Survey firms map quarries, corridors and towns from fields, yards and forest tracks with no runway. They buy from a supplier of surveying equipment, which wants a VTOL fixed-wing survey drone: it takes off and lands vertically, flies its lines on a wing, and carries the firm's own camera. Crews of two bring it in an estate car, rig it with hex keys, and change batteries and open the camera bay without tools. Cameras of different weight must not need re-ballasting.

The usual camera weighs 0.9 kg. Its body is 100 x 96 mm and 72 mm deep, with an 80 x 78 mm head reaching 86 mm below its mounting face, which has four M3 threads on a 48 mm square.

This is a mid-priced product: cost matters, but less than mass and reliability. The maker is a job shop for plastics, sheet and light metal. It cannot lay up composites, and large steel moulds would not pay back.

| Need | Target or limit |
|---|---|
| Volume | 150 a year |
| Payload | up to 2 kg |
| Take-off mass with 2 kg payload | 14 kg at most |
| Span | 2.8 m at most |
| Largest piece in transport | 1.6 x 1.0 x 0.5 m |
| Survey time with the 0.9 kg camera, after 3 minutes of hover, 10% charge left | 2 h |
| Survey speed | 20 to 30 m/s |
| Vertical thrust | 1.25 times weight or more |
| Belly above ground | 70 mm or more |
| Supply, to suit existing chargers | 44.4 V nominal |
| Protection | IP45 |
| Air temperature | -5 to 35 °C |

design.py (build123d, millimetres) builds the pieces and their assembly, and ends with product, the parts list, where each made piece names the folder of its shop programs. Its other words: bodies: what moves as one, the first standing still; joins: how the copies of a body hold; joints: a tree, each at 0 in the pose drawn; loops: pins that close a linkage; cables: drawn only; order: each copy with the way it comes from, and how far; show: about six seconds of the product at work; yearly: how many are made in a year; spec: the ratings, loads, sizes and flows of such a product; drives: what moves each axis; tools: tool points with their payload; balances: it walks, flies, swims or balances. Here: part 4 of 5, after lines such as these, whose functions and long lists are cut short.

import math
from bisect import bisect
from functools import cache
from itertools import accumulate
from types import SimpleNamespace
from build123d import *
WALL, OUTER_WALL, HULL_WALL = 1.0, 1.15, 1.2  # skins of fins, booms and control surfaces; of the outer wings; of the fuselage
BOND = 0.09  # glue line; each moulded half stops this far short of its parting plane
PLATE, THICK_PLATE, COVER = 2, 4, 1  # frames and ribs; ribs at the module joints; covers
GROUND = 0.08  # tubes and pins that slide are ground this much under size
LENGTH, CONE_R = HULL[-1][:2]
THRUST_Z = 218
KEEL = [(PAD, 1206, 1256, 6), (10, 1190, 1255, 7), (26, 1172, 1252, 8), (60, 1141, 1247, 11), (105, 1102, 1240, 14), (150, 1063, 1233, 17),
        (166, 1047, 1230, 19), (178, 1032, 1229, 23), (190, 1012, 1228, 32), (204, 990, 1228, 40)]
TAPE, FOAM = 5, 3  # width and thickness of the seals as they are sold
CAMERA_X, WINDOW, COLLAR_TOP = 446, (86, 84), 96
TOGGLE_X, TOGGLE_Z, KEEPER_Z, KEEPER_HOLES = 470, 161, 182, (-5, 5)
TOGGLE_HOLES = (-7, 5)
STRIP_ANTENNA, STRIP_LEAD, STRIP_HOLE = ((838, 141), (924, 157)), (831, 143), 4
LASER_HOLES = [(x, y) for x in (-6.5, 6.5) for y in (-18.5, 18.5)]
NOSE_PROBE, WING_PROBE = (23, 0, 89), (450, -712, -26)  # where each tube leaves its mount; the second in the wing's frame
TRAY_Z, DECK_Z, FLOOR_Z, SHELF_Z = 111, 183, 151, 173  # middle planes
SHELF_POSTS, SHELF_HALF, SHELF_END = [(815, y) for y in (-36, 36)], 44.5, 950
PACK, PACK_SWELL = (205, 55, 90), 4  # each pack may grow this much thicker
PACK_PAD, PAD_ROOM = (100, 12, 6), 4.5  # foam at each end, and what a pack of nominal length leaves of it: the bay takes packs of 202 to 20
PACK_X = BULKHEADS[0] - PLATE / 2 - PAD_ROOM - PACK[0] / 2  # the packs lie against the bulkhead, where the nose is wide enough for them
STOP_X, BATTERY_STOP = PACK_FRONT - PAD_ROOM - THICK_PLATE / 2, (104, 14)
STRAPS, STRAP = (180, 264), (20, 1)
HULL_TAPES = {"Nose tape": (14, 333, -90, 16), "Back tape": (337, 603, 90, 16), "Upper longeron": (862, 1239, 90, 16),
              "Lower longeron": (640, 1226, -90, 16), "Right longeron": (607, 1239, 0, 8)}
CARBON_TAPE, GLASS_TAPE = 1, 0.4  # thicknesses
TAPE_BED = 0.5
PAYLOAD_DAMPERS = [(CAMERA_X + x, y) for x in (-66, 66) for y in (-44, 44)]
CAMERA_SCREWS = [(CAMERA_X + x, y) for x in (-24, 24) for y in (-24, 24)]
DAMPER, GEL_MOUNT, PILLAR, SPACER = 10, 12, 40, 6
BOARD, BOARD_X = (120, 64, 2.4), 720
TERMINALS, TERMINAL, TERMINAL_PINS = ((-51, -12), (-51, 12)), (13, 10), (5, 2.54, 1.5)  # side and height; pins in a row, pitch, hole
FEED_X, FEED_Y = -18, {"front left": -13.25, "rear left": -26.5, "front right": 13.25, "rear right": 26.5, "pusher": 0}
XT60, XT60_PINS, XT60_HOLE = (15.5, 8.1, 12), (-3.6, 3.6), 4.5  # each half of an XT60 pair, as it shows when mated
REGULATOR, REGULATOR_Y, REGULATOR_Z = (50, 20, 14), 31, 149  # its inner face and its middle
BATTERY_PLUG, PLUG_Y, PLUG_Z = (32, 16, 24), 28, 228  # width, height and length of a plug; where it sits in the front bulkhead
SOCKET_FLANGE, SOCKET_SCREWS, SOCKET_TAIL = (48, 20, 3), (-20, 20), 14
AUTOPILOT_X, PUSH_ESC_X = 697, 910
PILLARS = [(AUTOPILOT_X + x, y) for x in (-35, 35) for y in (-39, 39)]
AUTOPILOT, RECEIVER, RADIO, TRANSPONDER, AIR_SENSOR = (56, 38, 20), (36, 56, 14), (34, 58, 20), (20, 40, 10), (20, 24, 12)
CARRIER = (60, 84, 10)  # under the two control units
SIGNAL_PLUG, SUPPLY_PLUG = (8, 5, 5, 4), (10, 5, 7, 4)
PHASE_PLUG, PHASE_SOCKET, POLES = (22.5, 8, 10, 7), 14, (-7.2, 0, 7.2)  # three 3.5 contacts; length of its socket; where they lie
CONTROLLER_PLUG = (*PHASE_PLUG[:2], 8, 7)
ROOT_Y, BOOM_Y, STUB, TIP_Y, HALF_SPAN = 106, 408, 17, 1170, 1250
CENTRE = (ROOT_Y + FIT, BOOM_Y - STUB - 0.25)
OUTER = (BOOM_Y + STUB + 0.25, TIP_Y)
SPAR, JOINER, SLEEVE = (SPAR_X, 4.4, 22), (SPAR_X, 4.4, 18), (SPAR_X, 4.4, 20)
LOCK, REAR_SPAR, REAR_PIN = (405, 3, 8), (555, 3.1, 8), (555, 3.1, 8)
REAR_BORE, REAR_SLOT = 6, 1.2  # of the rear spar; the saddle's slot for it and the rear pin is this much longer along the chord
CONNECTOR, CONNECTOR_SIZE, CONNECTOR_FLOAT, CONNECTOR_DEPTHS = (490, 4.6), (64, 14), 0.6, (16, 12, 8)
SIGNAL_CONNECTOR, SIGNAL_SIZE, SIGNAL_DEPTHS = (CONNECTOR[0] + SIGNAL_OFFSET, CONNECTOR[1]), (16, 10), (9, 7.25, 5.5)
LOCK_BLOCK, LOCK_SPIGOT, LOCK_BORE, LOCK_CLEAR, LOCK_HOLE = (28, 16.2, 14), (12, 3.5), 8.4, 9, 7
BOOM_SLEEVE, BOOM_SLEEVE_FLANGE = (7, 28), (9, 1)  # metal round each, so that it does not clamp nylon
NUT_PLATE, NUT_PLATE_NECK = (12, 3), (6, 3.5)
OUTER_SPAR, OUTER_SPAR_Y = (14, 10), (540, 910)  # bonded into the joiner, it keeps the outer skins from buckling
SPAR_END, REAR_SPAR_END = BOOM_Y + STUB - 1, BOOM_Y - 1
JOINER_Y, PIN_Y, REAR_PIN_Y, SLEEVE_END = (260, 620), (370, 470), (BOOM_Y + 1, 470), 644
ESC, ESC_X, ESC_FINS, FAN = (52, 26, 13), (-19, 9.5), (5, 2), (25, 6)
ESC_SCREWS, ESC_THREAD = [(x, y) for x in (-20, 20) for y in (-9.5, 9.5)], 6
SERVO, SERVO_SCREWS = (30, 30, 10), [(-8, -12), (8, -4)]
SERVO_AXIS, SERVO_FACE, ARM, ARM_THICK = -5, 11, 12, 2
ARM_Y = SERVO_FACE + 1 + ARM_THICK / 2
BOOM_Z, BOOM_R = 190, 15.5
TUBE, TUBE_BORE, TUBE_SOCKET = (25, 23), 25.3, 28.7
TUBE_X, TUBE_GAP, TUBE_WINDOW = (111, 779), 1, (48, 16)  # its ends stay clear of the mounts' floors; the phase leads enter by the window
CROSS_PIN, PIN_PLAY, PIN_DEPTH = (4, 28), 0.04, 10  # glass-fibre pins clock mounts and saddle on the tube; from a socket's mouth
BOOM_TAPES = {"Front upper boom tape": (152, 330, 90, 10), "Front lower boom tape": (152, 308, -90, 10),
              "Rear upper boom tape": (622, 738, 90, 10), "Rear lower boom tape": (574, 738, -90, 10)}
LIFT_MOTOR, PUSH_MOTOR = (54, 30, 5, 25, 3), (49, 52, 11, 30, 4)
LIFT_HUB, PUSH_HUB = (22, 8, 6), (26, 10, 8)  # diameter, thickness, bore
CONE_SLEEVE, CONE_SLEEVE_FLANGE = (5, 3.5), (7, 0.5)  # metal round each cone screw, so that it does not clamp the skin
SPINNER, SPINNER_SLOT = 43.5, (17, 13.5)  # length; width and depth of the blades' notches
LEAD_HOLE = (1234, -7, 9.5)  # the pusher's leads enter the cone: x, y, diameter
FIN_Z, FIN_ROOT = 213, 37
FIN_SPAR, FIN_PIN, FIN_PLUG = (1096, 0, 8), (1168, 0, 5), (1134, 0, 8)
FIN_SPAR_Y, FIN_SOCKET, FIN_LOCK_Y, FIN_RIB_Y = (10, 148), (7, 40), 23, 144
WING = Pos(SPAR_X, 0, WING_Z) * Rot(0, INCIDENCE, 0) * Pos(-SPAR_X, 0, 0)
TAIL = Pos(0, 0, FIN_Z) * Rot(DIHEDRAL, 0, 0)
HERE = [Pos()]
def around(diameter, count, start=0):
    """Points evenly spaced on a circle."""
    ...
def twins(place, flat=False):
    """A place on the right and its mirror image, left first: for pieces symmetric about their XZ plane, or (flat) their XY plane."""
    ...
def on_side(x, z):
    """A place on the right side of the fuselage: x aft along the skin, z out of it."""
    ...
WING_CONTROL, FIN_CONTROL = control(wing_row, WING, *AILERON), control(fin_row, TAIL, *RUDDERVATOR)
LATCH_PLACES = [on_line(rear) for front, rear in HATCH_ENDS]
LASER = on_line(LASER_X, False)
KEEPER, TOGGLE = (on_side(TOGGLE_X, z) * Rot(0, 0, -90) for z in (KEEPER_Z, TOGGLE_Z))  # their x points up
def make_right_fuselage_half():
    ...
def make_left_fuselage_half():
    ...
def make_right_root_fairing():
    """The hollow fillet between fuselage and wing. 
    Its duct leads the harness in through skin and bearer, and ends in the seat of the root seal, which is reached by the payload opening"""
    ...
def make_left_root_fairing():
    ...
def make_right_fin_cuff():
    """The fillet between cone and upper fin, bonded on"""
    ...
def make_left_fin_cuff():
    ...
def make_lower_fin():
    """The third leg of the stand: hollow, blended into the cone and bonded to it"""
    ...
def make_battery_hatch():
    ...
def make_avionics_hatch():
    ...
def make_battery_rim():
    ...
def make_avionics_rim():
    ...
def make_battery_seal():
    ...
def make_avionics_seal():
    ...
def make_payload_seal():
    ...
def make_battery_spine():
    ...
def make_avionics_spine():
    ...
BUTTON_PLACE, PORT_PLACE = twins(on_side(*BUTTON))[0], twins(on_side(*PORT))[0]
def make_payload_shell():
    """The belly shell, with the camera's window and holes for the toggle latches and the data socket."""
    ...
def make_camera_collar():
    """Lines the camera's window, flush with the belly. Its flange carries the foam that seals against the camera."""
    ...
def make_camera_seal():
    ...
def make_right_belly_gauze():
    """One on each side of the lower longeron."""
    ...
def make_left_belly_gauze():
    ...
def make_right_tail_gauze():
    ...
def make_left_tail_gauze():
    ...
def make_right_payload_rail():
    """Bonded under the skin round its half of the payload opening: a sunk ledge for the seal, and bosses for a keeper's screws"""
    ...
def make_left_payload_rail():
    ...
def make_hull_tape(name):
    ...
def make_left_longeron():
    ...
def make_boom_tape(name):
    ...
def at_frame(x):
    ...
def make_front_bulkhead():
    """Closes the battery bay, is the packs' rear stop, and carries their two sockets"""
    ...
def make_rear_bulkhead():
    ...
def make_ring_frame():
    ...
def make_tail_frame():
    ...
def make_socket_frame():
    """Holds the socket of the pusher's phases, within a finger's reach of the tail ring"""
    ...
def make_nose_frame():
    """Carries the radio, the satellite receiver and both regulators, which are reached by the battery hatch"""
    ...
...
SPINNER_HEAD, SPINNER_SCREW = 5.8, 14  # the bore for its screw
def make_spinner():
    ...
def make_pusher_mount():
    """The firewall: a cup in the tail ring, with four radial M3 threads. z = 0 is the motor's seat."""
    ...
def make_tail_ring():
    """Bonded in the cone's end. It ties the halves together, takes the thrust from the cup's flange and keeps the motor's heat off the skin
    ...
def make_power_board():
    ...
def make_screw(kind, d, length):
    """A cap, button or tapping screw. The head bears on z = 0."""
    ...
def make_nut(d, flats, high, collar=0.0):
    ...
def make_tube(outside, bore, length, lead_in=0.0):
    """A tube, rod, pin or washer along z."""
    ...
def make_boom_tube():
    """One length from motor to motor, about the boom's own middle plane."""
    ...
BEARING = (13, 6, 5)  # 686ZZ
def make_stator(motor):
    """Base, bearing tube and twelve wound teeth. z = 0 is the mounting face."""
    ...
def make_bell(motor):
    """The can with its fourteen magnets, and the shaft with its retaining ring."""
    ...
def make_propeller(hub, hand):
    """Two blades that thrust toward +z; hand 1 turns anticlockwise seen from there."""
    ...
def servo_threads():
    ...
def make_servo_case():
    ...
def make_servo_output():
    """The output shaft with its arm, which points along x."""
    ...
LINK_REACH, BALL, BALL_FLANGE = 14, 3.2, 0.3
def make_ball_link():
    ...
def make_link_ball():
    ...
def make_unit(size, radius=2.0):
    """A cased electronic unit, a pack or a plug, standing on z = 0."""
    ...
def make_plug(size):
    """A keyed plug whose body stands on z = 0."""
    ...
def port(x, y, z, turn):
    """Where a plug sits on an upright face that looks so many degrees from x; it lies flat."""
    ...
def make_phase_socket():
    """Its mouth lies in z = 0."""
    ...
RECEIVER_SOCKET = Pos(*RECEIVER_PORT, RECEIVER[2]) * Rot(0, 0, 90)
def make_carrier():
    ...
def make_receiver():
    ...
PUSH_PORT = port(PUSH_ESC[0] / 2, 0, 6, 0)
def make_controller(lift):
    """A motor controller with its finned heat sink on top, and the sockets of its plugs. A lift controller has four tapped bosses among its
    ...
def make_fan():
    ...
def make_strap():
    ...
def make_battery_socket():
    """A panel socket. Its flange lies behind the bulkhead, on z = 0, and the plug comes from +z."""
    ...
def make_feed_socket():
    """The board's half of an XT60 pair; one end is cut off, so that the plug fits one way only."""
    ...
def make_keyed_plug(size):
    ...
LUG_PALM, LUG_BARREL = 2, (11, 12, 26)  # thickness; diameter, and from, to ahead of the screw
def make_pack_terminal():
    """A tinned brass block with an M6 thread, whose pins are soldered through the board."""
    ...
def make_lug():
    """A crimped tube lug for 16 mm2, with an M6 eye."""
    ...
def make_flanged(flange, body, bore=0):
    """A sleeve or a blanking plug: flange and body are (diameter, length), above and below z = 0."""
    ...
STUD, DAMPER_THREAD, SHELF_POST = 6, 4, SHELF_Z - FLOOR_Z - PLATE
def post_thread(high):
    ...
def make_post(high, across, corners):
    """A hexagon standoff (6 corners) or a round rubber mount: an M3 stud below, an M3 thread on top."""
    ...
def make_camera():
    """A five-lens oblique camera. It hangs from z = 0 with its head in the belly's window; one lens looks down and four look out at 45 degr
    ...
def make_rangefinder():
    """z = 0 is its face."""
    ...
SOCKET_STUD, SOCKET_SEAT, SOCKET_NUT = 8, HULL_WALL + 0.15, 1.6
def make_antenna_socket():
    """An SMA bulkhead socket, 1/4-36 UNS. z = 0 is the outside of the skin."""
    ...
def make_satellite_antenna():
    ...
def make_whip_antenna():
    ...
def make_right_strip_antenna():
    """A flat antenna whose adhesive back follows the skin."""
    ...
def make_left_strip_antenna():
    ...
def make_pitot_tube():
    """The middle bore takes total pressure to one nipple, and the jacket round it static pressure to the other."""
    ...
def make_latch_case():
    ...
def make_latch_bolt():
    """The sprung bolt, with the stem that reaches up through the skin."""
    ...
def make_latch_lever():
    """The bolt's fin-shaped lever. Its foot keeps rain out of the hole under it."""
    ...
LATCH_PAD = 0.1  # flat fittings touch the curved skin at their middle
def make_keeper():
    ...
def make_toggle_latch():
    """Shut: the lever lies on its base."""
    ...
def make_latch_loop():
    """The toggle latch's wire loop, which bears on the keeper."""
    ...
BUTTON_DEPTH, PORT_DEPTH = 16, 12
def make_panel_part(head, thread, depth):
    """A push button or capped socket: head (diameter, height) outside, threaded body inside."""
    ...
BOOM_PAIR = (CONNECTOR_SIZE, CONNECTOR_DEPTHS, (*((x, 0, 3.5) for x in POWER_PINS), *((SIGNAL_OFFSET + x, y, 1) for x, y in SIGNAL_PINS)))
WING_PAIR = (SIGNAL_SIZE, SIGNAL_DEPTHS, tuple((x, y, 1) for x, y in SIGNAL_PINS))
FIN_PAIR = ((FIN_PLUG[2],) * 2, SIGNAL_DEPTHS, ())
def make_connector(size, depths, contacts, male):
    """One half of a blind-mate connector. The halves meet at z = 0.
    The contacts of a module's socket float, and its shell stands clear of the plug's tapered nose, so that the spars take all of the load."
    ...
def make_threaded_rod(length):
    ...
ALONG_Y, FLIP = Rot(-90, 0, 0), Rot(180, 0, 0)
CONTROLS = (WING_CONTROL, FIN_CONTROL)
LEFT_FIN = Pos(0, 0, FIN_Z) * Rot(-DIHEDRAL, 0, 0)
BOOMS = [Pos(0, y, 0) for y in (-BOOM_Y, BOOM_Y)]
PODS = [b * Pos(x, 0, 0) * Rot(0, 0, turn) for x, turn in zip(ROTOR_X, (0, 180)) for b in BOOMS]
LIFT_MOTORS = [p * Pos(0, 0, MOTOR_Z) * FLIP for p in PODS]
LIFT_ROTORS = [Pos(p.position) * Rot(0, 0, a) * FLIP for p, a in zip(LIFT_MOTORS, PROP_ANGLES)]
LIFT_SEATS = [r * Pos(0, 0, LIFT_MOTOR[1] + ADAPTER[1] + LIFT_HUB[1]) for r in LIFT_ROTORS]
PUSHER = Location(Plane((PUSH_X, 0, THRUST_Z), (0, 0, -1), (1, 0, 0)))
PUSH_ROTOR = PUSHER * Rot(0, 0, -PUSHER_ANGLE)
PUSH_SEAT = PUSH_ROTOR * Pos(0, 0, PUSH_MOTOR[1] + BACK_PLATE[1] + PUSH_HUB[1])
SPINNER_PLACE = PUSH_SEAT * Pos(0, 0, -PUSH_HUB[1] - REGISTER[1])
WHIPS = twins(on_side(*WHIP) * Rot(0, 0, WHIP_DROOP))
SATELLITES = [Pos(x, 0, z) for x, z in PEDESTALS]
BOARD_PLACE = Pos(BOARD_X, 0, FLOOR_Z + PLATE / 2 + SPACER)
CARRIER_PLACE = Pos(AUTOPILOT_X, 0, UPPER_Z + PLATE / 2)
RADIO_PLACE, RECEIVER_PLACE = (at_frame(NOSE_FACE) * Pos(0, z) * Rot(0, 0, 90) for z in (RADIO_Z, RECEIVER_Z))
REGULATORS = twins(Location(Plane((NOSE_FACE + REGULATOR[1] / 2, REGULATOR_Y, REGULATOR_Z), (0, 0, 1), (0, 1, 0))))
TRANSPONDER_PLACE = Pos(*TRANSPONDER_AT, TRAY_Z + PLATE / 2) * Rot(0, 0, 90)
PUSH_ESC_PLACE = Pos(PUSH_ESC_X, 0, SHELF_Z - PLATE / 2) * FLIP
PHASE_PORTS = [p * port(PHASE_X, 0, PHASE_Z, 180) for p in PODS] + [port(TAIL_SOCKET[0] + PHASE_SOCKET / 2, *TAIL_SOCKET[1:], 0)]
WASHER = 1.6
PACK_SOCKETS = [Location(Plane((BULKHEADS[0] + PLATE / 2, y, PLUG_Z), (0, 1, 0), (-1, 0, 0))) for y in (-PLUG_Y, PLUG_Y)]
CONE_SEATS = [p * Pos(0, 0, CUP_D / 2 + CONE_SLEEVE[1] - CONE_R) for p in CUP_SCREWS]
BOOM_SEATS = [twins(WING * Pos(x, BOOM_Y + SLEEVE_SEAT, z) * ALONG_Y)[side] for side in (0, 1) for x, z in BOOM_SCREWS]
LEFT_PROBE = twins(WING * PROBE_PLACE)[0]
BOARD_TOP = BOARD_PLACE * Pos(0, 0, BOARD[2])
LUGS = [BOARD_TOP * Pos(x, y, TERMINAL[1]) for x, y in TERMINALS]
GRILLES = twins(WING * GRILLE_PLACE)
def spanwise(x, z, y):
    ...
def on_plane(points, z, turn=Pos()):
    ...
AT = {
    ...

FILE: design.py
    "Lock screw": twins(WING * Pos(LOCK[0], LOCK_Y, LOCK[1] + LOCK_BLOCK[2] / 2)) + twins(TAIL * Pos(FIN_SPAR[0], FIN_LOCK_Y, 6.5)),
    "Module connector": spanwise(*CONNECTOR, CENTRE[1]), "Wing connector": spanwise(*SIGNAL_CONNECTOR, BOOM_Y + STUB),
    "Fin connector": twins(TAIL * Pos(FIN_PLUG[0], FIN_ROOT, 0) * ALONG_Y),
    "Battery pack": [Pos(PACK_X, s * (PACK[1] / 2 + 0.5), TRAY_Z + PLATE / 2) for s in (-1, 1)],
    "Battery strap": [Pos(x, 0, TRAY_Z - PLATE / 2) for x in STRAPS],
    "Battery stop": [Pos(0, 0, TRAY_Z + PLATE / 2) * at_frame(STOP_X)],
    "Battery pad": [port(PACK_X + s * (PACK[0] / 2 + PAD_ROOM), 0, TRAY_Z + (PLATE + BATTERY_STOP[1]) / 2, 90 + 90 * s) for s in (-1, 1)],
    "Battery socket": PACK_SOCKETS, "Battery plug": [p * Pos(0, 0, PLATE) for p in PACK_SOCKETS],
    "Flange screw": [p * Pos(x, 0, PLATE) for p in PACK_SOCKETS for x in SOCKET_SCREWS],
    "Flange nut": [p * Pos(x, 0, -SOCKET_FLANGE[2]) * FLIP for p in PACK_SOCKETS for x in SOCKET_SCREWS],
    "Damper": on_plane(PAYLOAD_DAMPERS, DECK_Z - PLATE / 2, FLIP), "Gel mount": on_plane(PILLARS, FLOOR_Z + PLATE / 2 + PILLAR),
    "Feed socket": [BOARD_TOP * Pos(FEED_X, y, 0) for y in FEED_Y.values()], "Pack terminal": [BOARD_TOP * Pos(x, y, 0) for x, y in TERMINALS],
    "Lug screw": [p * Pos(0, 0, LUG_PALM) for p in LUGS], "Regulator": REGULATORS,
    "Pillar": on_plane(PILLARS, FLOOR_Z + PLATE / 2), "Board spacer": on_plane(BOARD_SCREWS, FLOOR_Z + PLATE / 2),
    "Shelf post": on_plane(SHELF_POSTS, FLOOR_Z + PLATE / 2),
    "Stud nut": on_plane(PAYLOAD_DAMPERS, DECK_Z + PLATE / 2) + on_plane(PILLARS + BOARD_SCREWS + SHELF_POSTS, FLOOR_Z - PLATE / 2, FLIP),
    "Tray screw": [*on_plane(PAYLOAD_DAMPERS, PAYLOAD_Z - PLATE / 2, FLIP), *on_plane(PILLARS, UPPER_Z + PLATE / 2),
                   *on_plane(BOARD_SCREWS, BOARD_PLACE.position.Z + BOARD[2]), *on_plane(SHELF_POSTS, SHELF_Z + PLATE / 2)],
    "Camera screw": on_plane(CAMERA_SCREWS, PAYLOAD_Z + PLATE / 2),
    "Autopilot": on_plane([(AUTOPILOT_X, -20), (AUTOPILOT_X, 20)], UPPER_Z + PLATE / 2 + CARRIER[2]),
    "Radio": [RADIO_PLACE], "Transponder receiver": [TRANSPONDER_PLACE],
    "Air data sensor": [Pos(90, 0, TRAY_Z + PLATE / 2), LEFT_PROBE * Pos(0, 0, COVER) * Rot(0, 0, 90)],
    "Rangefinder screw": [LASER * Pos(x, y, 2) for x, y in LASER_HOLES],
    "Antenna socket": WHIPS + SATELLITES, "Antenna nut": [p * Pos(0, 0, 0.05) for p in WHIPS + SATELLITES],
    "Lead grommet": twins(on_side(*STRIP_LEAD) * Pos(0, 0, -2.6)),
    "Pitot tube": [Pos(*NOSE_PROBE) * Rot(0, -90, 0), WING * Pos(*WING_PROBE) * Rot(0, -90, 0)],
    "Keeper screw": [s * Pos(0, y, 0.1 + COVER) for s in twins(KEEPER) for y in KEEPER_HOLES],
    "Latch screw": [s * Pos(x, 0, LATCH_PAD + COVER) for s in twins(TOGGLE) for x in TOGGLE_HOLES],
    "Latch nut": [s * Pos(x, 0, -HULL_WALL - 0.45) * FLIP for s in twins(TOGGLE) for x in TOGGLE_HOLES],
}
AT["Rod nut"] = [at * Pos(LINK_REACH, 0, 0) * Rot(0, 90, 0) for at in AT["Ball link"]]

if __name__ == "__main__":
    assembly = Compound(children=[
        Pos() * make_left_fuselage_half(),  # Left fuselage half-1
        Pos() * make_right_fuselage_half(),  # Right fuselage half-1
        Pos() * make_left_root_fairing(),  # Left root fairing-1
        Pos() * make_right_root_fairing(),  # Right root fairing-1
        Pos() * make_left_fin_cuff(),  # Left fin cuff-1
        Pos() * make_right_fin_cuff(),  # Right fin cuff-1
        Pos() * make_lower_fin(),  # Lower fin-1
        Pos() * make_battery_hatch(),  # Battery hatch-1
        Pos() * make_avionics_hatch(),  # Avionics hatch-1
        Pos() * make_payload_shell(),  # Payload shell-1
        Pos() * make_battery_rim(),  # Battery rim-1
        Pos() * make_avionics_rim(),  # Avionics rim-1
        Pos() * make_battery_spine(),  # Battery spine-1
        Pos() * make_avionics_spine(),  # Avionics spine-1
        Pos() * make_camera_collar(),  # Camera collar-1
        Pos() * make_left_payload_rail(),  # Left payload rail-1
        Pos() * make_right_payload_rail(),  # Right payload rail-1
        Pos() * make_hull_tape("Nose tape"),  # Nose tape-1
        Pos() * make_hull_tape("Back tape"),  # Back tape-1
        Pos() * make_hull_tape("Upper longeron"),  # Upper longeron-1
        Pos() * make_hull_tape("Lower longeron"),  # Lower longeron-1
        Pos() * make_left_longeron(),  # Left longeron-1
        Pos() * make_hull_tape("Right longeron"),  # Right longeron-1
        Pos() * make_payload_seal(),  # Payload seal-1
        Pos() * make_battery_seal(),  # Battery seal-1
        Pos() * make_avionics_seal(),  # Avionics seal-1
        Pos() * make_camera_seal(),  # Camera seal-1
        Pos() * make_left_belly_gauze(),  # Left belly gauze-1
        Pos() * make_right_belly_gauze(),  # Right belly gauze-1
        Pos() * make_left_tail_gauze(),  # Left tail gauze-1
        Pos() * make_right_tail_gauze(),  # Right tail gauze-1
        *[at * make_front_bulkhead() for at in AT["Front bulkhead"]],  # Front bulkhead
        *[at * make_rear_bulkhead() for at in AT["Rear bulkhead"]],  # Rear bulkhead
        *[at * make_ring_frame() for at in AT["Ring frame"]],  # Ring frame
        *[at * make_tail_frame() for at in AT["Tail frame"]],  # Tail frame
        *[at * make_nose_frame() for at in AT["Nose frame"]],  # Nose frame
        *[at * make_front_cradle() for at in AT["Front cradle"]],  # Front cradle
        *[at * make_rear_cradle() for at in AT["Rear cradle"]],  # Rear cradle
        *[at * make_socket_frame() for at in AT["Socket frame"]],  # Socket frame
        *[at * make_wing_bearer() for at in AT["Wing bearer"]],  # Wing bearer
        Pos(0, 0, TRAY_Z) * make_battery_tray(),  # Battery tray-1
        *[at * make_battery_stop() for at in AT["Battery stop"]],  # Battery stop
        Pos(0, 0, DECK_Z) * make_payload_deck(),  # Payload deck-1
        Pos(0, 0, PAYLOAD_Z) * make_payload_plate(),  # Payload plate-1
        Pos(0, 0, FLOOR_Z) * make_avionics_floor(),  # Avionics floor-1
        Pos(0, 0, UPPER_Z) * make_avionics_tray(),  # Avionics tray-1
        Pos(0, 0, SHELF_Z) * make_controller_shelf(),  # Controller shelf-1
        Pos() * make_fin_spar_block(),  # Fin spar block-1
        Pos() * make_fin_pin_block(),  # Fin pin block-1
        Pos() * make_nose_probe_mount(),  # Nose probe mount-1
        WING * make_wing_probe_mount(),  # Wing probe mount-1
        Pos() * make_rangefinder_bezel(),  # Rangefinder bezel-1
        *[at * make_leg_pad() for at in AT["Leg pad"]],  # Leg pad
        Pos((KEEL[0][1] + KEEL[0][2]) / 2, 0, -0.1) * make_fin_pad(),  # Fin pad-1
        WING * make_skin("Left centre upper skin"),  # Left centre upper skin-1
        WING * make_skin("Left centre lower skin"),  # Left centre lower skin-1
        WING * make_skin("Left outer upper skin"),  # Left outer upper skin-1
        WING * make_skin("Left outer lower skin"),  # Left outer lower skin-1
        WING * make_skin("Left aileron upper skin"),  # Left aileron upper skin-1
        WING * make_skin("Left aileron lower skin"),  # Left aileron lower skin-1
        LEFT_FIN * make_skin("Left fin upper skin"),  # Left fin upper skin-1
        LEFT_FIN * make_skin("Left fin lower skin"),  # Left fin lower skin-1
        LEFT_FIN * make_skin("Left ruddervator upper skin"),  # Left ruddervator upper skin-1
        LEFT_FIN * make_skin("Left ruddervator lower skin"),  # Left ruddervator lower skin-1
        WING * make_skin("Right centre upper skin"),  # Right centre upper skin-1
        WING * make_skin("Right centre lower skin"),  # Right centre lower skin-1
        WING * make_skin("Right outer upper skin"),  # Right outer upper skin-1
        WING * make_skin("Right outer lower skin"),  # Right outer lower skin-1
        WING * make_skin("Right aileron upper skin"),  # Right aileron upper skin-1
        WING * make_skin("Right aileron lower skin"),  # Right aileron lower skin-1
        TAIL * make_skin("Right fin upper skin"),  # Right fin upper skin-1
        TAIL * make_skin("Right fin lower skin"),  # Right fin lower skin-1
        TAIL * make_skin("Right ruddervator upper skin"),  # Right ruddervator upper skin-1
        TAIL * make_skin("Right ruddervator lower skin"),  # Right ruddervator lower skin-1
        *[at * make_centre_root_rib() for at in AT["Centre root rib"]],  # Centre root rib
        *[at * make_centre_end_rib() for at in AT["Centre end rib"]],  # Centre end rib
        *[at * make_centre_rib("First centre rib") for at in AT["First centre rib"]],  # First centre rib
        *[at * make_centre_rib("Second centre rib") for at in AT["Second centre rib"]],  # Second centre rib
        *[at * make_centre_rib("Third centre rib") for at in AT["Third centre rib"]],  # Third centre rib
        *[at * make_centre_rib("Fourth centre rib") for at in AT["Fourth centre rib"]],  # Fourth centre rib
        AT["Root seal"][0] * make_left_root_seal(),  # Left root seal-1
        AT["Root seal"][1] * make_right_root_seal(),  # Right root seal-1
        WING * make_left_centre_nose_tape(),  # Left centre nose tape-1
        WING * make_right_centre_nose_tape(),  # Right centre nose tape-1
        WING * make_left_outer_nose_tape(),  # Left outer nose tape-1
        WING * make_right_outer_nose_tape(),  # Right outer nose tape-1
        *[at * make_fin_nose_tape() for at in AT["Fin nose tape"]],  # Fin nose tape
        *[at * make_outer_root_rib() for at in AT["Outer root rib"]],  # Outer root rib
        *[at * make_pin_rib() for at in AT["Pin rib"]],  # Pin rib
        *[at * make_nose_rib() for at in AT["Nose rib"]],  # Nose rib
        *[at * make_middle_rib() for at in AT["Middle rib"]],  # Middle rib
        *[at * make_spar_rib() for at in AT["Spar rib"]],  # Spar rib
        *[at * make_fin_root_rib() for at in AT["Fin root rib"]],  # Fin root rib
        *[at * make_fin_rib() for at in AT["Fin rib"]],  # Fin rib
        *[at * make_closing_rib("Inner aileron rib") for at in AT["Inner aileron rib"]],  # Inner aileron rib
        *[at * make_closing_rib("Outer aileron rib") for at in AT["Outer aileron rib"]],  # Outer aileron rib
        *[at * make_closing_rib("Inner ruddervator rib") for at in AT["Inner ruddervator rib"]],  # Inner ruddervator rib
        *[at * make_closing_rib("Outer ruddervator rib") for at in AT["Outer ruddervator rib"]],  # Outer ruddervator rib
        *[at * make_inner_stringer() for at in AT["Inner stringer"]],  # Inner stringer
        *[at * make_outer_stringer() for at in AT["Outer stringer"]],  # Outer stringer
        *[at * make_main_web() for at in AT["Main web"]],  # Main web
        *[at * make_aileron_web() for at in AT["Aileron web"]],  # Aileron web
        *[at * make_ruddervator_web() for at in AT["Ruddervator web"]],  # Ruddervator web
        *[at * make_aileron_spar() for at in AT["Aileron spar"]],  # Aileron spar
        *[at * make_ruddervator_spar() for at in AT["Ruddervator spar"]],  # Ruddervator spar
        WING * make_left_wing_tip(),  # Left wing tip-1
        WING * make_right_wing_tip(),  # Right wing tip-1
        *[at * make_aileron_hinge() for at in AT["Aileron hinge"]],  # Aileron hinge
        *[at * make_ruddervator_hinge() for at in AT["Ruddervator hinge"]],  # Ruddervator hinge
        *[at * make_horn() for at in AT["Horn"]],  # Horn
        *[at * make_fin_horn() for at in AT["Fin horn"]],  # Fin horn
        *[at * make_aileron_servo_plate() for at in AT["Aileron servo plate"]],  # Aileron servo plate
        *[at * make_fin_servo_plate() for at in AT["Fin servo plate"]],  # Fin servo plate
        WING * make_left_aileron_servo_frame(),  # Left aileron servo frame-1
        WING * make_right_aileron_servo_frame(),  # Right aileron servo frame-1
        LEFT_PROBE * Pos(0, 0, COVER / 2) * make_probe_plate(),  # Probe plate-1
        WING * make_probe_frame(),  # Probe frame-1
        LEFT_FIN * make_left_fin_servo_frame(),  # Left fin servo frame-1
        TAIL * make_right_fin_servo_frame(),  # Right fin servo frame-1
        WING * make_left_grille_frame(),  # Left grille frame-1
        WING * make_right_grille_frame(),  # Right grille frame-1
        *[at * make_grille_gauze() for at in GRILLES],  # Grille gauze
        *[at * make_grille() for at in AT["Grille"]],  # Grille
        *[at * make_controller_cradle() for at in GRILLES],  # Controller cradle
        *[at * make_lock_block() for at in AT["Lock block"]],  # Lock block
        *[at * make_wing_lock_pin() for at in AT["Wing lock pin"]],  # Wing lock pin
        *[at * make_fin_spar() for at in AT["Fin spar"]],  # Fin spar
        *[at * make_left_boom_half() for at in BOOMS],  # Left boom half
        *[at * make_right_boom_half() for at in BOOMS],  # Right boom half
        *[at * make_boom_saddle() for at in BOOMS],  # Boom saddle
        *[at * make_socket_plate() for at in AT["Socket plate"]],  # Socket plate
        *[at * make_leg_core() for at in BOOMS],  # Leg core
        *[at * Pos(0, 0, BOOM_Z) * make_motor_mount() for at in PODS],  # Motor mount
        *[at * make_boom_tape("Front upper boom tape") for at in BOOMS],  # Front upper boom tape
        *[at * make_boom_tape("Front lower boom tape") for at in BOOMS],  # Front lower boom tape
        *[at * make_boom_tape("Rear upper boom tape") for at in BOOMS],  # Rear upper boom tape
        *[at * make_boom_tape("Rear lower boom tape") for at in BOOMS],  # Rear lower boom tape
        *[at * make_flanged(BOOM_SLEEVE_FLANGE, BOOM_SLEEVE, 4.3) for at in BOOM_SEATS],  # Boom sleeve
        *[at * make_flanged(NUT_PLATE, NUT_PLATE_NECK, 4) for at in AT["Nut plate"]],  # Nut plate
        *[at * make_screw("cap", 4, 40) for at in AT["Boom screw"]],  # Boom screw
        *[at * make_prop_adapter() for at in AT["Prop adapter"]],  # Prop adapter
        PUSHER * make_pusher_mount(),  # Pusher mount-1
        PUSHER * make_tail_ring(),  # Tail ring-1
        *[at * make_flanged(CONE_SLEEVE_FLANGE, CONE_SLEEVE, 3.2) for at in CONE_SEATS],  # Cone sleeve
        PUSH_ROTOR * Pos(0, 0, PUSH_MOTOR[1]) * make_spinner_back_plate(),  # Spinner back plate-1
        SPINNER_PLACE * make_spinner(),  # Spinner-1
        BOARD_PLACE * make_power_board(),  # Power board-1
        *[at * make_feed_socket() for at in AT["Feed socket"]],  # Feed socket
        *[at * Pos(0, 0, XT60[2]) * make_keyed_plug(XT60) for at in AT["Feed socket"]],  # Feed plug
        *[at * make_pack_terminal() for at in AT["Pack terminal"]],  # Pack terminal
        *[at * make_lug() for at in LUGS],  # Cable lug
        *[at * make_screw("cap", 6, 10) for at in AT["Lug screw"]],  # Lug screw
        *[at * make_unit(REGULATOR) for at in AT["Regulator"]],  # Regulator
        WING * Pos(SPAR[0], -SPAR_END, SPAR[1]) * ALONG_Y * make_tube(SPAR[2] - GROUND, JOINER[2], 2 * SPAR_END, 0.6),  # Main spar-1
        WING * Pos(REAR_SPAR[0], -REAR_SPAR_END, REAR_SPAR[1]) * ALONG_Y * make_tube(REAR_SPAR[2] - GROUND, REAR_BORE, 2 * REAR_SPAR_END, 0.3),  # Rear spar-1
        *[at * make_tube(SLEEVE[2], JOINER[2], SLEEVE_END - OUTER[0]) for at in AT["Wing sleeve"]],  # Wing sleeve
        *[at * make_tube(JOINER[2] - GROUND, OUTER_SPAR[0], JOINER_Y[1] - JOINER_Y[0], 0.6) for at in AT["Wing joiner"]],  # Wing joiner
        *[at * make_tube(OUTER_SPAR[0] - GROUND, OUTER_SPAR[1], OUTER_SPAR_Y[1] - OUTER_SPAR_Y[0]) for at in AT["Outer spar"]],  # Outer spar
        *[at * make_tube(REAR_PIN[2] - GROUND, 0, REAR_PIN_Y[1] - REAR_PIN_Y[0]) for at in AT["Rear pin"]],  # Rear pin
        *[at * make_tube(FIN_PIN[2], 0, 24) for at in AT["Fin pin"]],  # Fin pin
        *[at * make_boom_tube() for at in BOOMS],  # Boom tube
        *[at * make_tube(CROSS_PIN[0] - PIN_PLAY, 0, CROSS_PIN[1]) for at in AT["Cross pin"]],  # Cross pin
        *[at * make_stator(LIFT_MOTOR) for at in LIFT_MOTORS],  # Lift stator
        *[at * make_bell(LIFT_MOTOR) for at in LIFT_ROTORS],  # Lift bell
        *[at * make_tube(*BEARING) for at in AT["Lift bearing"]],  # Lift bearing
        *[LIFT_SEATS[k] * FLIP * make_propeller(LIFT_HUB, -1) for k in (0, 3)],  # Clockwise propeller
        *[LIFT_SEATS[k] * FLIP * make_propeller(LIFT_HUB, 1) for k in (1, 2)],  # Anticlockwise propeller
        *[at * make_tube(12, 6.4, WASHER) for at in LIFT_SEATS],  # Lift washer
        *[at * Pos(0, 0, WASHER) * make_nut(6, 10, 5.2, 1.8) for at in LIFT_SEATS],  # Lift nut
        *[at * make_screw("cap", 3, 8) for at in AT["Lift motor screw"]],  # Lift motor screw
        *[at * make_screw("cap", 2.5, 8) for at in AT["Adapter screw"]],  # Adapter screw
        PUSHER * Rot(0, 0, 45) * make_stator(PUSH_MOTOR),  # Pusher stator-1
        PUSH_ROTOR * make_bell(PUSH_MOTOR),  # Pusher bell-1
        *[at * make_tube(*BEARING) for at in AT["Pusher bearing"]],  # Pusher bearing
        PUSH_SEAT * FLIP * make_propeller(PUSH_HUB, 1),  # Pusher propeller-1
        PUSH_SEAT * make_tube(16, 8.4, WASHER),  # Pusher washer-1
        PUSH_SEAT * Pos(0, 0, WASHER) * make_nut(8, 13, 6.8, 2.4),  # Pusher nut-1
        SPINNER_PLACE * Pos(0, 0, SPINNER - SPINNER_SCREW) * make_screw("cap", 3, 12),  # Spinner screw-1
        *[at * make_screw("cap", 4, 10) for at in AT["Pusher motor screw"]],  # Pusher motor screw
        *[at * Pos(0, 0, CONE_SLEEVE_FLANGE[1]) * make_screw("button", 3, 8) for at in CONE_SEATS],  # Cone screw
        *[at * make_servo_case() for at in AT["Servo case"]],  # Servo case
        *[at * make_servo_output() for at in AT["Servo output"]],  # Servo output
        *[at * make_ball_link() for at in AT["Ball link"]],  # Ball link
        *[at * make_link_ball() for at in AT["Ball link"]],  # Link ball
        *[at * make_threaded_rod(WING_CONTROL.rod) for at in AT["Aileron rod"]],  # Aileron rod
        *[at * make_threaded_rod(FIN_CONTROL.rod) for at in AT["Ruddervator rod"]],  # Ruddervator rod
        *[at * make_nut(2, 4, 1.6) for at in AT["Rod nut"]],  # Rod nut
        *[at * make_screw("pan", 2, 6) for at in AT["Arm screw"]],  # Arm screw
        *[at * make_screw("pan", 2, 8) for at in AT["Horn screw"]],  # Horn screw
        *[at * make_nut(2, 4, 1.6) for at in AT["Horn nut"]],  # Horn nut
        *[at * make_screw("pan", 2, 4) for at in AT["Servo screw"]],  # Servo screw
        *[at * make_screw("pan", 2.2, 6.5) for at in AT["Plate screw"]],  # Plate screw
        *[at * make_screw("pan", 2.2, 9.5) for at in AT["Grille screw"]],  # Grille screw
        *[at * make_screw("cap", 2, 8) for at in AT["Controller screw"]],  # Controller screw
        *[at * make_screw("pan", 2.2, 6.5) for at in AT["Probe screw"]],  # Probe screw
        AT["Nose screw"][0] * make_screw("pan", 2, 12),  # Nose screw-1
        AT["Nose nut"][0] * make_nut(2, 4, 1.6),  # Nose nut-1
        *[at * make_screw("pan", 2.2, 9.5) for at in AT["Keeper screw"]],  # Keeper screw
        *[at * make_screw("pan", 2, 6) for at in AT["Latch screw"]],  # Latch screw
        *[at * make_nut(2, 4, 1.6) for at in AT["Latch nut"]],  # Latch nut
        *[at * make_screw("pan", 2, 6) for at in AT["Rangefinder screw"]],  # Rangefinder screw
        *[at * make_screw("cap", 3, 12) for at in AT["Lock screw"]],  # Lock screw
        *[at * make_flanged((10, 0.8), (LOCK_HOLE + 0.3, 2.5)) for at in AT["Blanking plug"]],  # Blanking plug
        *[at * make_screw("cap", 3, 5) for at in AT["Tray screw"]],  # Tray screw
        *[at * make_screw("cap", 3, 6) for at in AT["Camera screw"]],  # Camera screw
        *[at * make_nut(3, 5.5, 2.4, 1.6) for at in AT["Stud nut"]],  # Stud nut
        *[at * make_screw("cap", 3, 10) for at in AT["Flange screw"]],  # Flange screw
        *[at * make_nut(3, 5.5, 2.4, 1.6) for at in AT["Flange nut"]],  # Flange nut
        *[at * make_post(DAMPER, 10, 0) for at in AT["Damper"]],  # Damper
        *[at * make_post(GEL_MOUNT, 12, 0) for at in AT["Gel mount"]],  # Gel mount
        *[at * make_post(PILLAR, 5.5, 6) for at in AT["Pillar"]],  # Pillar
        *[at * make_post(SPACER, 5.5, 6) for at in AT["Board spacer"]],  # Board spacer
        *[at * make_post(SHELF_POST, 5.5, 6) for at in AT["Shelf post"]],  # Shelf post
        *[at * make_controller(True) for at in AT["Lift controller"]],  # Lift controller
        *[at * make_fan() for at in AT["Controller fan"]],  # Controller fan
        *[at * make_plug(CONTROLLER_PLUG) for at in AT["Controller plug"]],  # Controller plug
        PUSH_ESC_PLACE * make_controller(False),  # Pusher controller-1
        PUSH_ESC_PLACE * PUSH_PORT * make_plug(CONTROLLER_PLUG),  # Pusher controller plug-1
        *[at * make_phase_socket() for at in PHASE_PORTS],  # Phase socket
        *[at * make_plug(PHASE_PLUG) for at in PHASE_PORTS],  # Phase plug
        *[at * make_connector(*BOOM_PAIR, False) for at in AT["Module connector"]],  # Module socket
        *[at * make_connector(*BOOM_PAIR, True) for at in AT["Module connector"]],  # Module plug
        *[at * make_connector(*WING_PAIR, False) for at in AT["Wing connector"]],  # Wing socket
        *[at * make_connector(*WING_PAIR, True) for at in AT["Wing connector"]],  # Wing plug
        *[at * make_connector(*FIN_PAIR, False) for at in AT["Fin connector"]],  # Fin socket
        *[at * make_connector(*FIN_PAIR, True) for at in AT["Fin connector"]],  # Fin plug
        *[at * make_unit(PACK_PAD) for at in AT["Battery pad"]],  # Battery pad
        *[at * make_unit(PACK, 4) for at in AT["Battery pack"]],  # Battery pack
        *[at * make_strap() for at in AT["Battery strap"]],  # Battery strap

        *[at * make_battery_socket() for at in AT["Battery socket"]],  # Battery socket
        *[at * make_unit(BATTERY_PLUG) for at in AT["Battery plug"]],  # Battery plug
        CARRIER_PLACE * make_carrier(),  # Autopilot carrier-1
        *[at * make_plug(SIGNAL_PLUG) for at in AT["Signal plug"]],  # Signal plug
        *[at * make_plug(SUPPLY_PLUG) for at in AT["Supply plug"]],  # Supply plug
        *[at * make_unit(AUTOPILOT, 4) for at in AT["Autopilot"]],  # Autopilot
        RECEIVER_PLACE * make_receiver(),  # Satellite receiver-1
        RECEIVER_PLACE * RECEIVER_SOCKET * make_plug(SIGNAL_PLUG),  # Receiver plug-1
        *[at * make_unit(RADIO) for at in AT["Radio"]],  # Radio
        *[at * make_unit(TRANSPONDER) for at in AT["Transponder receiver"]],  # Transponder receiver
        *[at * make_unit(AIR_SENSOR) for at in AT["Air data sensor"]],  # Air data sensor
        Pos(CAMERA_X, 0, PAYLOAD_Z - PLATE / 2) * make_camera(),  # Camera-1
        LASER * Pos(0, 0, LASER_SEAT) * make_rangefinder(),  # Rangefinder-1
        *[at * make_antenna_socket() for at in AT["Antenna socket"]],  # Antenna socket
        *[at * make_nut(6.35, 8, SOCKET_NUT) for at in AT["Antenna nut"]],  # Antenna nut
        *[at * Pos(0, 0, 0.05) * make_whip_antenna() for at in WHIPS],  # Whip antenna
        *[at * Pos(0, 0, 0.05) * make_satellite_antenna() for at in SATELLITES],  # Satellite antenna
        Pos() * make_left_strip_antenna(),  # Left strip antenna-1
        Pos() * make_right_strip_antenna(),  # Right strip antenna-1
        *[at * make_pitot_tube() for at in AT["Pitot tube"]],  # Pitot tube
        *[at * make_latch_case() for at in LATCH_PLACES],  # Latch case
        *[at * make_latch_bolt() for at in LATCH_PLACES],  # Latch bolt
        *[at * make_latch_lever() for at in LATCH_PLACES],  # Latch lever
        *[at * make_keeper() for at in twins(KEEPER)],  # Keeper
        *[at * make_toggle_latch() for at in twins(TOGGLE)],  # Toggle latch
        *[at * make_latch_loop() for at in twins(TOGGLE)],  # Latch loop
        Pos(*LEAD_HOLE[:2], THRUST_Z - CONE_R - 1) * make_tube(LEAD_HOLE[2] - BOND, 7.9, 6.5),  # Grommet-1
        *[at * make_tube(STRIP_HOLE + 0.2, 1.8, 3) for at in AT["Lead grommet"]],  # Lead grommet
        BUTTON_PLACE * Pos(0, 0, 0.05) * make_panel_part((14, 2), 12, BUTTON_DEPTH),  # Arming button-1
        BUTTON_PLACE * Pos(0, 0, -HULL_WALL - 0.35) * FLIP * make_tube(14.4, 12, 2.5),  # Button nut-1
        PORT_PLACE * Pos(0, 0, LATCH_PAD) * make_panel_part((17, 7), 10, PORT_DEPTH),  # Data socket-1
        PORT_PLACE * Pos(0, 0, -HULL_WALL - 0.4) * FLIP * make_nut(10, 13, 2.5),  # Socket nut-1
    ])


# ================================================================ product
def copies(name, *numbers):
    return [f"{name}-{k}" for k in numbers or range(1, len(AT.get(name, HERE)) + 1)]


def one(*names):
    return [f"{n}-1" for n in names]


def nth(k, *names):
    return [f"{n}-{k}" for n in names]


def skins(hand, panel):
    return one(f"{hand} {panel} lower skin", f"{hand} {panel} upper skin")


def made(material, finish, *names, **more):
    return {n: {"folder": n.lower().replace(" ", "_"), "material": material, "finish": finish, **more} for n in names}


def handed(*names):
    return [f"{hand} {n}" for n in names for hand in ("Left", "Right")]


def thread(d, pitch, a, b, male=False):
    return {"male": male, "d": d, "pitch": pitch, "from": list(a), "to": list(b)}


def bought(name, finish=None, grams=None, **more):
    return {"bought": name, **({"finish": finish} if finish else {}), **({"grams": grams} if grams else {}), **more}


def carbon(outside, bore, length, ground=False):
    size = (f"tube {outside:g} x {bore:g}" if bore else f"rod {outside:g}") + ", ground to slide" * ground
    return bought(f"carbon fibre {size}, {length:.0f} long", BLACK, round(math.pi / 4 * (outside ** 2 - bore ** 2) * length * 1.55e-3), material="carbon fibre")


def joining_tape(kind, width, thickness, length, where):
    bed = TAPE_BED * (kind == "carbon")
    grams = width * length * (thickness * {"carbon": 1.55e-3, "glass": 1.8e-3}[kind] + bed * 1.2e-3)
    laid = f"on a {bed} bed of" if bed else "laid in with"
    return bought(f"{kind} fibre tape {width} x {thickness}, {laid} elastic polyurethane adhesive, {where.lower()}",
                  "black fabric" if kind == "carbon" else "#d8d8c8 fabric", round(grams, 1), material="fabric", flexible=True)


def outrunner(name, label, motor, grams):
    pitch = {3: 0.5, 4: 0.7}[motor[4]]
    return {f"{name} stator": bought(label, "steel" if name == "Pusher" else BLACK, 0.55 * grams,
                                     threads=[thread(motor[4], pitch, (x, y, 0), (x, y, min(motor[2], 9))) for x, y in around(motor[3], 4, 45)]),
            f"{name} bell": bought(label, "#3c3e42 paint", 0.42 * grams,
                                   threads=[thread(2.5, 0.45, (x, y, motor[1]), (x, y, motor[1] - 4)) for x, y in ADAPTER_SCREWS]),
            f"{name} bearing": bought(label, "steel", 0.015 * grams)}


def post_threads(high):
    return [thread(3, 0.5, (0, 0, 0), (0, 0, -STUD), True), thread(3, 0.5, (0, 0, high), (0, 0, high - post_thread(high)))]


WHITE, BLUE, BLACK = "white paint", "#0b3f8c paint", "black plastic"
SERVO_NAME = "thin wing servo 30 x 10 x 30, 7.4 V, metal gears"
AUTOPILOT_NAME = "dual-redundant flight controller: two control units with inertial sensors on a carrier with output arbiter and latching plugs, 5 V 7 W"
ESC_NAME = "brushless speed controller 12S 60 A, potted, with a waterproof 25 mm fan 5 V 0.5 W on its fins and keyed plugs for feed and phases"
PUSH_ESC_NAME = "brushless speed controller 14S 80 A, potted, with a keyed plug for its phases"
RECEIVER_NAME = "dual-antenna RTK receiver, 5 V 2 W, with its latching plug"
TAPE_RUNS = {**HULL_TAPES, "Left longeron": HULL_TAPES["Right longeron"]}
SMA_THREAD = [thread(6.35, 0.706, (0, 0, SOCKET_NUT + 0.1), (0, 0, SOCKET_STUD))]
TAIL_SKINS = [n for n, (panel, side, left) in SKINS.items() if CONTROL_OF.get(panel) is FIN_CONTROL]
PIECES = {
    **made("ASA", WHITE, *handed("fuselage half", "boom half"), "Battery hatch", "Avionics hatch", "Payload shell", *(n for n in SKINS if n not in TAIL_SKINS)),
    **made("ASA", BLUE, *TAIL_SKINS),
    **made("PA12", WHITE, "Lower fin", "Boom saddle", *handed("wing tip", "root fairing", "fin cuff")),
    **made("PA12", BLACK, "Battery rim", "Avionics rim", "Battery spine", "Avionics spine", "Camera collar", "Fin spar block", "Fin pin block",
           "Nose probe mount", "Wing probe mount", "Rangefinder bezel", "Probe frame", "Leg core", "Controller cradle",
           *handed("payload rail", "aileron servo frame", "fin servo frame", "grille frame")),
    **made("phenolic laminate", BLACK, "Front bulkhead", "Wing bearer", "Payload plate", "Controller shelf", "Centre end rib", "Outer root rib", "Fin root rib",
           "Horn", "Fin horn", "Aileron servo plate", "Fin servo plate", "Probe plate", "Socket plate", "Socket frame", "Tail ring", *CLOSING_RIBS),
    **made("plywood", "birch", "Rear bulkhead", "Ring frame", "Tail frame", "Front cradle", "Rear cradle", "Battery tray", "Battery stop", "Payload deck",
           "Nose frame", "Avionics floor", "Avionics tray", "Centre root rib", *CENTRE_RIBS, "Pin rib", "Nose rib", "Middle rib", "Spar rib", "Fin rib", "Main web",
           "Aileron web", "Ruddervator web", "Aileron spar", "Ruddervator spar", "Inner stringer", "Outer stringer"),
    **made("rubber EPDM", "black rubber", *handed("root seal")),
    **made("rubber", "light grey rubber", "Leg pad", "Fin pad"),
    **made("fabric", "#c9b45a fabric", "Aileron hinge", "Ruddervator hinge", flexible=True),
    **made("aluminium 5052-H32", "black anodised", "Grille"), **made("aluminium 6061-T6", "black anodised", "Motor mount"),
    **made("aluminium 6061-T6", "aluminium", "Lock block", "Pusher mount", "Spinner"),
    **made("aluminium 7075-T6", "aluminium", "Wing lock pin", threads=[thread(3, 0.5, (0, -4, LOCK_Y - PIN_Y[0]), (0, 4, LOCK_Y - PIN_Y[0]))]),
    **made("aluminium 7075-T6", "aluminium", "Fin spar", "Prop adapter", "Spinner back plate"),
    **made("FR4", "green", "Power board"),
    **{f"{n} seal": bought(f"soft EPDM foam sealing tape {TAPE} x {FOAM}, 15 kPa at a third, {where}", "black foam", material="foam")
       for n, where in (("Battery", "battery hatch"), ("Avionics", "avionics hatch"), ("Payload", "payload shell"), ("Camera", "camera window"))},
    **{n: bought(f"water-repellent vent gauze, 0.5 mesh, {n[:-6].lower()}", "black fabric", material="fabric", flexible=True)
       for n in [*handed("belly gauze", "tail gauze"), "Grille gauze"]},
    **{n: joining_tape("carbon", width, CARBON_TAPE, b - a, n) for n, (a, b, facing, width) in TAPE_RUNS.items()},
    **{n: joining_tape("glass", width, GLASS_TAPE, b - a, n) for n, (a, b, facing, width) in BOOM_TAPES.items()},
    **{n: joining_tape("glass", 25, GLASS_TAPE, b - a, n) for names, (a, b) in
       ((handed("centre nose tape"), CENTRE_TAPE), (handed("outer nose tape"), OUTER_TAPE), (["Fin nose tape"], FIN_TAPE)) for n in names},
    "Main spar": carbon(SPAR[2], JOINER[2], 2 * SPAR_END, True), "Rear spar": carbon(REAR_SPAR[2], REAR_BORE, 2 * REAR_SPAR_END, True),
    "Wing sleeve": carbon(SLEEVE[2], JOINER[2], SLEEVE_END - OUTER[0]), "Wing joiner": carbon(JOINER[2], OUTER_SPAR[0], JOINER_Y[1] - JOINER_Y[0], True),
    "Outer spar": carbon(*OUTER_SPAR, OUTER_SPAR_Y[1] - OUTER_SPAR_Y[0], True), "Rear pin": carbon(REAR_PIN[2], 0, REAR_PIN_Y[1] - REAR_PIN_Y[0], True),
    "Boom tube": carbon(*TUBE, TUBE_X[1] - TUBE_X[0]),  # the supplier cuts its window and reams its three pin holes in one set-up
    "Cross pin": bought(f"glass fibre rod {CROSS_PIN[0]}, ground to slide, {CROSS_PIN[1]} long", "#d8d8c8 plastic", 0.7, material="glass fibre"),
    "Battery pad": bought("self-adhesive EPDM foam strip {1} x {2}, {0} long".format(*PACK_PAD), "black foam", material="foam"),
    **outrunner("Lift", "brushless outrunner motor 54 x 30, 260 rpm/V, 44.4 V, 45 A", LIFT_MOTOR, 215),
    **outrunner("Pusher", "brushless outrunner motor 49 x 52, 230 rpm/V, 44.4 V, 50 A", PUSH_MOTOR, 390),
    "Clockwise propeller": bought("carbon propeller 17 x 5.8 CW", "#8d9294 plastic", 28),
    "Anticlockwise propeller": bought("carbon propeller 17 x 5.8 CCW", "#8d9294 plastic", 28),
    "Pusher propeller": bought("carbon propeller 16 x 12, pusher", "#a9adb8 plastic", 48),
    "Servo case": bought(SERVO_NAME, "#8c1c24 paint", 23, threads=[thread(2, 0.4, (x, -SERVO[2] / 2, z), (x, SERVO[2] / 2, z)) for x, z in servo_threads()]),
    "Servo output": bought(SERVO_NAME, "#b5341f paint", 3, threads=[thread(2, 0.4, (ARM, 0, ARM_Y - ARM_THICK / 2), (ARM, 0, ARM_Y + ARM_THICK / 2))]),
    "Ball link": bought("ball link M2", BLACK, 0.6, threads=[thread(2, 0.4, (LINK_REACH, 0, 0), (5, 0, 0))]),
    "Link ball": bought("ball link M2", "brass", material="brass"),
    "Aileron rod": bought(f"ROD M2x{WING_CONTROL.rod}"), "Ruddervator rod": bought(f"ROD M2x{FIN_CONTROL.rod}"),
    **{n: bought(size) for n, size in {
        "Fin pin": "ISO2338 5x24", "Lift washer": "ISO7089 M6", "Lift nut": "ISO7040 M6", "Pusher washer": "ISO7089 M8", "Pusher nut": "ISO7040 M8",
        "Lift motor screw": "ISO4762 M3x8", "Adapter screw": "ISO4762 M2.5x8", "Spinner screw": "ISO4762 M3x12", "Pusher motor screw": "ISO4762 M4x10",
        "Arm screw": "ISO7045 M2x6", "Horn nut": "ISO4032 M2", "Rod nut": "ISO4032 M2", "Controller screw": "ISO4762 M2x8",
        "Servo screw": "ISO7045 M2x4", "Grille screw": "TAPPING 2.2x9.5", "Keeper screw": "TAPPING 2.2x9.5",
        "Latch screw": "ISO7045 M2x6", "Latch nut": "ISO4032 M2", "Nose nut": "ISO4032 M2",
        "Rangefinder screw": "ISO7045 M2x6", "Probe screw": "TAPPING 2.2x6.5", "Boom screw": "ISO4762 M4x40", "Lug screw": "ISO4762 M6x10",
        "Lock screw": "ISO4762 M3x12", "Tray screw": "ISO4762 M3x5", "Camera screw": "ISO4762 M3x6", "Stud nut": "ISO10511 M3",
        "Flange screw": "ISO4762 M3x10", "Flange nut": "ISO10511 M3"}.items()},
    **{n: bought(size, "stainless steel") for n, size in {
        "Cone screw": "ISO7380 M3x8", "Horn screw": "ISO7045 M2x8", "Plate screw": "TAPPING 2.2x6.5", "Nose screw": "ISO7045 M2x12"}.items()},
    "Cone sleeve": bought("flanged aluminium spacer 5 x 3.2 x 3.5", "aluminium", 0.2, material="aluminium"),
    "Boom sleeve": bought("flanged aluminium spacer 7 x 4.3 x 28", "aluminium", 2, material="aluminium"),
    "Nut plate": bought("adhesive-bonded nut plate M4, stainless", "stainless steel", 2.8,
                        threads=[thread(4, 0.7, (0, 0, -NUT_PLATE_NECK[1]), (0, 0, NUT_PLATE[1]))]),
    "Blanking plug": bought(f"rubber blanking plug {LOCK_HOLE}", "white rubber", material="rubber"),
    "Shelf post": bought(f"aluminium hexagon spacer M3 x {SHELF_POST}, male-female", "aluminium", 1.4, threads=post_threads(SHELF_POST)),
    "Damper": bought("anti-vibration mount 10 x 10, M3 male-female", "dark grey rubber", 2.5, threads=post_threads(DAMPER)),
    "Gel mount": bought("silicone gel vibration mount 12 x 12, 2.5 N/mm, M3 male-female", "#5a8fc8 rubber", 2.5, threads=post_threads(GEL_MOUNT)),
    "Pillar": bought(f"aluminium hexagon spacer M3 x {PILLAR}, male-female", "aluminium", 2.4, threads=post_threads(PILLAR)),
    "Board spacer": bought(f"brass hexagon spacer M3 x {SPACER}, male-female", "brass", 1.4, threads=post_threads(SPACER)),
    "Lift controller": bought(ESC_NAME, "#a8741a paint", 55, threads=[thread(2, 0.4, (x, y, ESC[2]), (x, y, ESC[2] - ESC_THREAD)) for x, y in ESC_SCREWS]),
    "Controller plug": bought(ESC_NAME, "yellow plastic", 4), "Controller fan": bought(ESC_NAME, BLACK, 4),
    **{n: bought("keyed connector pair for a motor, 3 x 60 A, 3.5 mm snap-in crimp contacts", "yellow plastic", 4) for n in ("Phase socket", "Phase plug")},
    **{n: bought("XT60 connector pair, keyed, 60 A", "yellow plastic", 3.5) for n in ("Feed socket", "Feed plug")},
    "Pack terminal": bought("board terminal M6, 250 A", "brass", 12, material="brass", threads=[thread(6, 1, (0, 0, TERMINAL[1]), (0, 0, 1))]),
    "Cable lug": bought("tube cable lug 16 mm2, M6", "tin", 7, material="copper"),
    "Regulator": bought("potted step-down regulator, 100 V in, 7.4 V 12 A and 12 V 3 A out", "black anodised", 28),
    "Pusher controller": bought(PUSH_ESC_NAME, "black anodised", 95), "Pusher controller plug": bought(PUSH_ESC_NAME, "yellow plastic", 4),
    **{n: bought("sealed blind-mate connector pair 64 x 14, floating snap-in crimp contacts, 6 x 45 A of 3.5 mm at 7.2 pitch and 6 signal", BLACK, grams)
       for n, grams in (("Module socket", 22), ("Module plug", 22))},
    **{n: bought("sealed blind-mate connector pair 16 x 10, floating snap-in crimp contacts, 6 x 5 A", BLACK, 2.5) for n in ("Wing socket", "Wing plug")},
    "Fin socket": bought("round socket 8 mm, 3 poles, 4 A", BLACK, 2), "Fin plug": bought("round plug 8 mm, 3 poles, 4 A", BLACK, 2),
    "Battery pack": bought("lithium-ion pouch battery pack 6S 22.2 V 25 Ah, 10 C, with protection, thermistor and 250 A fuse", "#30343a plastic", 2400),
    "Battery strap": bought("hook-and-loop strap 20 mm", "black fabric", 9, material="fabric", flexible=True),
    **{n: bought("anti-spark connector pair with panel flange, 10 mm contacts, 250 A", BLACK, 28) for n in ("Battery socket", "Battery plug")},
    "Autopilot": bought(AUTOPILOT_NAME, "#d9731a paint", 75), "Autopilot carrier": bought(AUTOPILOT_NAME, "black anodised", 60),
    "Signal plug": bought(AUTOPILOT_NAME, "white plastic", 0.3), "Supply plug": bought(AUTOPILOT_NAME, "yellow plastic", 1),
    "Satellite receiver": bought(RECEIVER_NAME, "aluminium", 45), "Receiver plug": bought(RECEIVER_NAME, "white plastic", 0.3),
    "Radio": bought("data link radio 2.4 GHz 20 dBm, 12 V 5 W", "black anodised", 70),
    "Transponder receiver": bought("ADS-B receiver, 5 V 0.5 W", "#2a5fa8 plastic", 15),
    "Air data sensor": bought("differential pressure sensor, 5 V 0.1 W", BLACK, 8),
    "Camera": bought("five-lens oblique survey camera, 12 V 15 W", "#9aa09c paint", 900,
                     threads=[thread(3, 0.5, (x - CAMERA_X, y, 0), (x - CAMERA_X, y, -6)) for x, y in CAMERA_SCREWS]),
    "Rangefinder": bought("laser rangefinder 190 m, 5 V 1 W", "#c8ccd0 plastic", 40, threads=[thread(2, 0.4, (x, y, 0), (x, y, -6)) for x, y in LASER_HOLES]),
    "Antenna socket": bought("SMA bulkhead socket", "brass", 3, threads=[thread(6.35, 0.706, (0, 0, 0), (0, 0, SOCKET_STUD - SOCKET_SEAT), True)]),
    "Antenna nut": bought("SMA panel nut 1/4-36", "brass", 0.3, threads=[thread(6.35, 0.706, (0, 0, 0), (0, 0, SOCKET_NUT))]),
    "Whip antenna": bought("whip antenna 2.4 GHz, SMA elbow", BLACK, 14, threads=SMA_THREAD),
    "Satellite antenna": bought("helical satellite antenna, SMA", "#3b4048 plastic", 20, threads=SMA_THREAD),
    **{n: bought("self-adhesive strip antenna 1090 MHz", BLACK, 5) for n in handed("strip antenna")},
    "Grommet": bought(f"rubber sleeve grommet {LEAD_HOLE[2]} x 7.9", "black rubber", material="rubber"),
    "Lead grommet": bought(f"rubber sleeve grommet {STRIP_HOLE} x 1.8", "black rubber", material="rubber"),
    "Pitot tube": bought("pitot-static tube 6 x 110", "aluminium", 7),
    "Latch case": bought("spring bolt hatch latch", BLACK, 4), "Latch bolt": bought("spring bolt hatch latch", "steel", 1.5),
    "Latch lever": bought("push-on lever for a hatch latch", "#3b4048 plastic", 1.2),
    **{n: bought("toggle latch 35 mm with keeper, stainless", "stainless steel", grams)
       for n, grams in (("Toggle latch", 7), ("Latch loop", 1), ("Keeper", 1.5))},
    "Arming button": bought("illuminated push button switch 12 mm, IP65", "#56608c plastic", 8,
                            threads=[thread(12, 0.75, (0, 0, 0), (0, 0, -BUTTON_DEPTH), True)]),
    "Button nut": bought("ring nut M12 x 0.75", "steel", 1, threads=[thread(12, 0.75, (0, 0, 0), (0, 0, 2.5))]),
    "Data socket": bought("capped data socket M10, IP67", BLACK, 7, threads=[thread(10, 0.75, (0, 0, 0), (0, 0, -PORT_DEPTH), True)]),
    "Socket nut": bought("panel nut M10 x 0.75", "steel", 1.5, threads=[thread(10, 0.75, (0, 0, 0), (0, 0, 2.5))]),
}

# ---------------------------------------------------------------- bodies, joints and drives
HANDS = (("Left", 1), ("Right", 2))
ROTORS = ("front left rotor", "front right rotor", "rear left rotor", "rear right rotor")
PROPELLERS = ("Clockwise propeller-1", "Anticlockwise propeller-1", "Anticlockwise propeller-2", "Clockwise propeller-2")
HORNS = copies("Horn") + copies("Fin horn")
SURFACES = [(c, hand, side, kind, 2 * n + side) for n, (c, kind) in enumerate(zip(CONTROLS, MOVING)) for hand, side in HANDS]
BODIES, JOINTS, LOOPS, DRIVES = {"airframe": []}, [], [], []
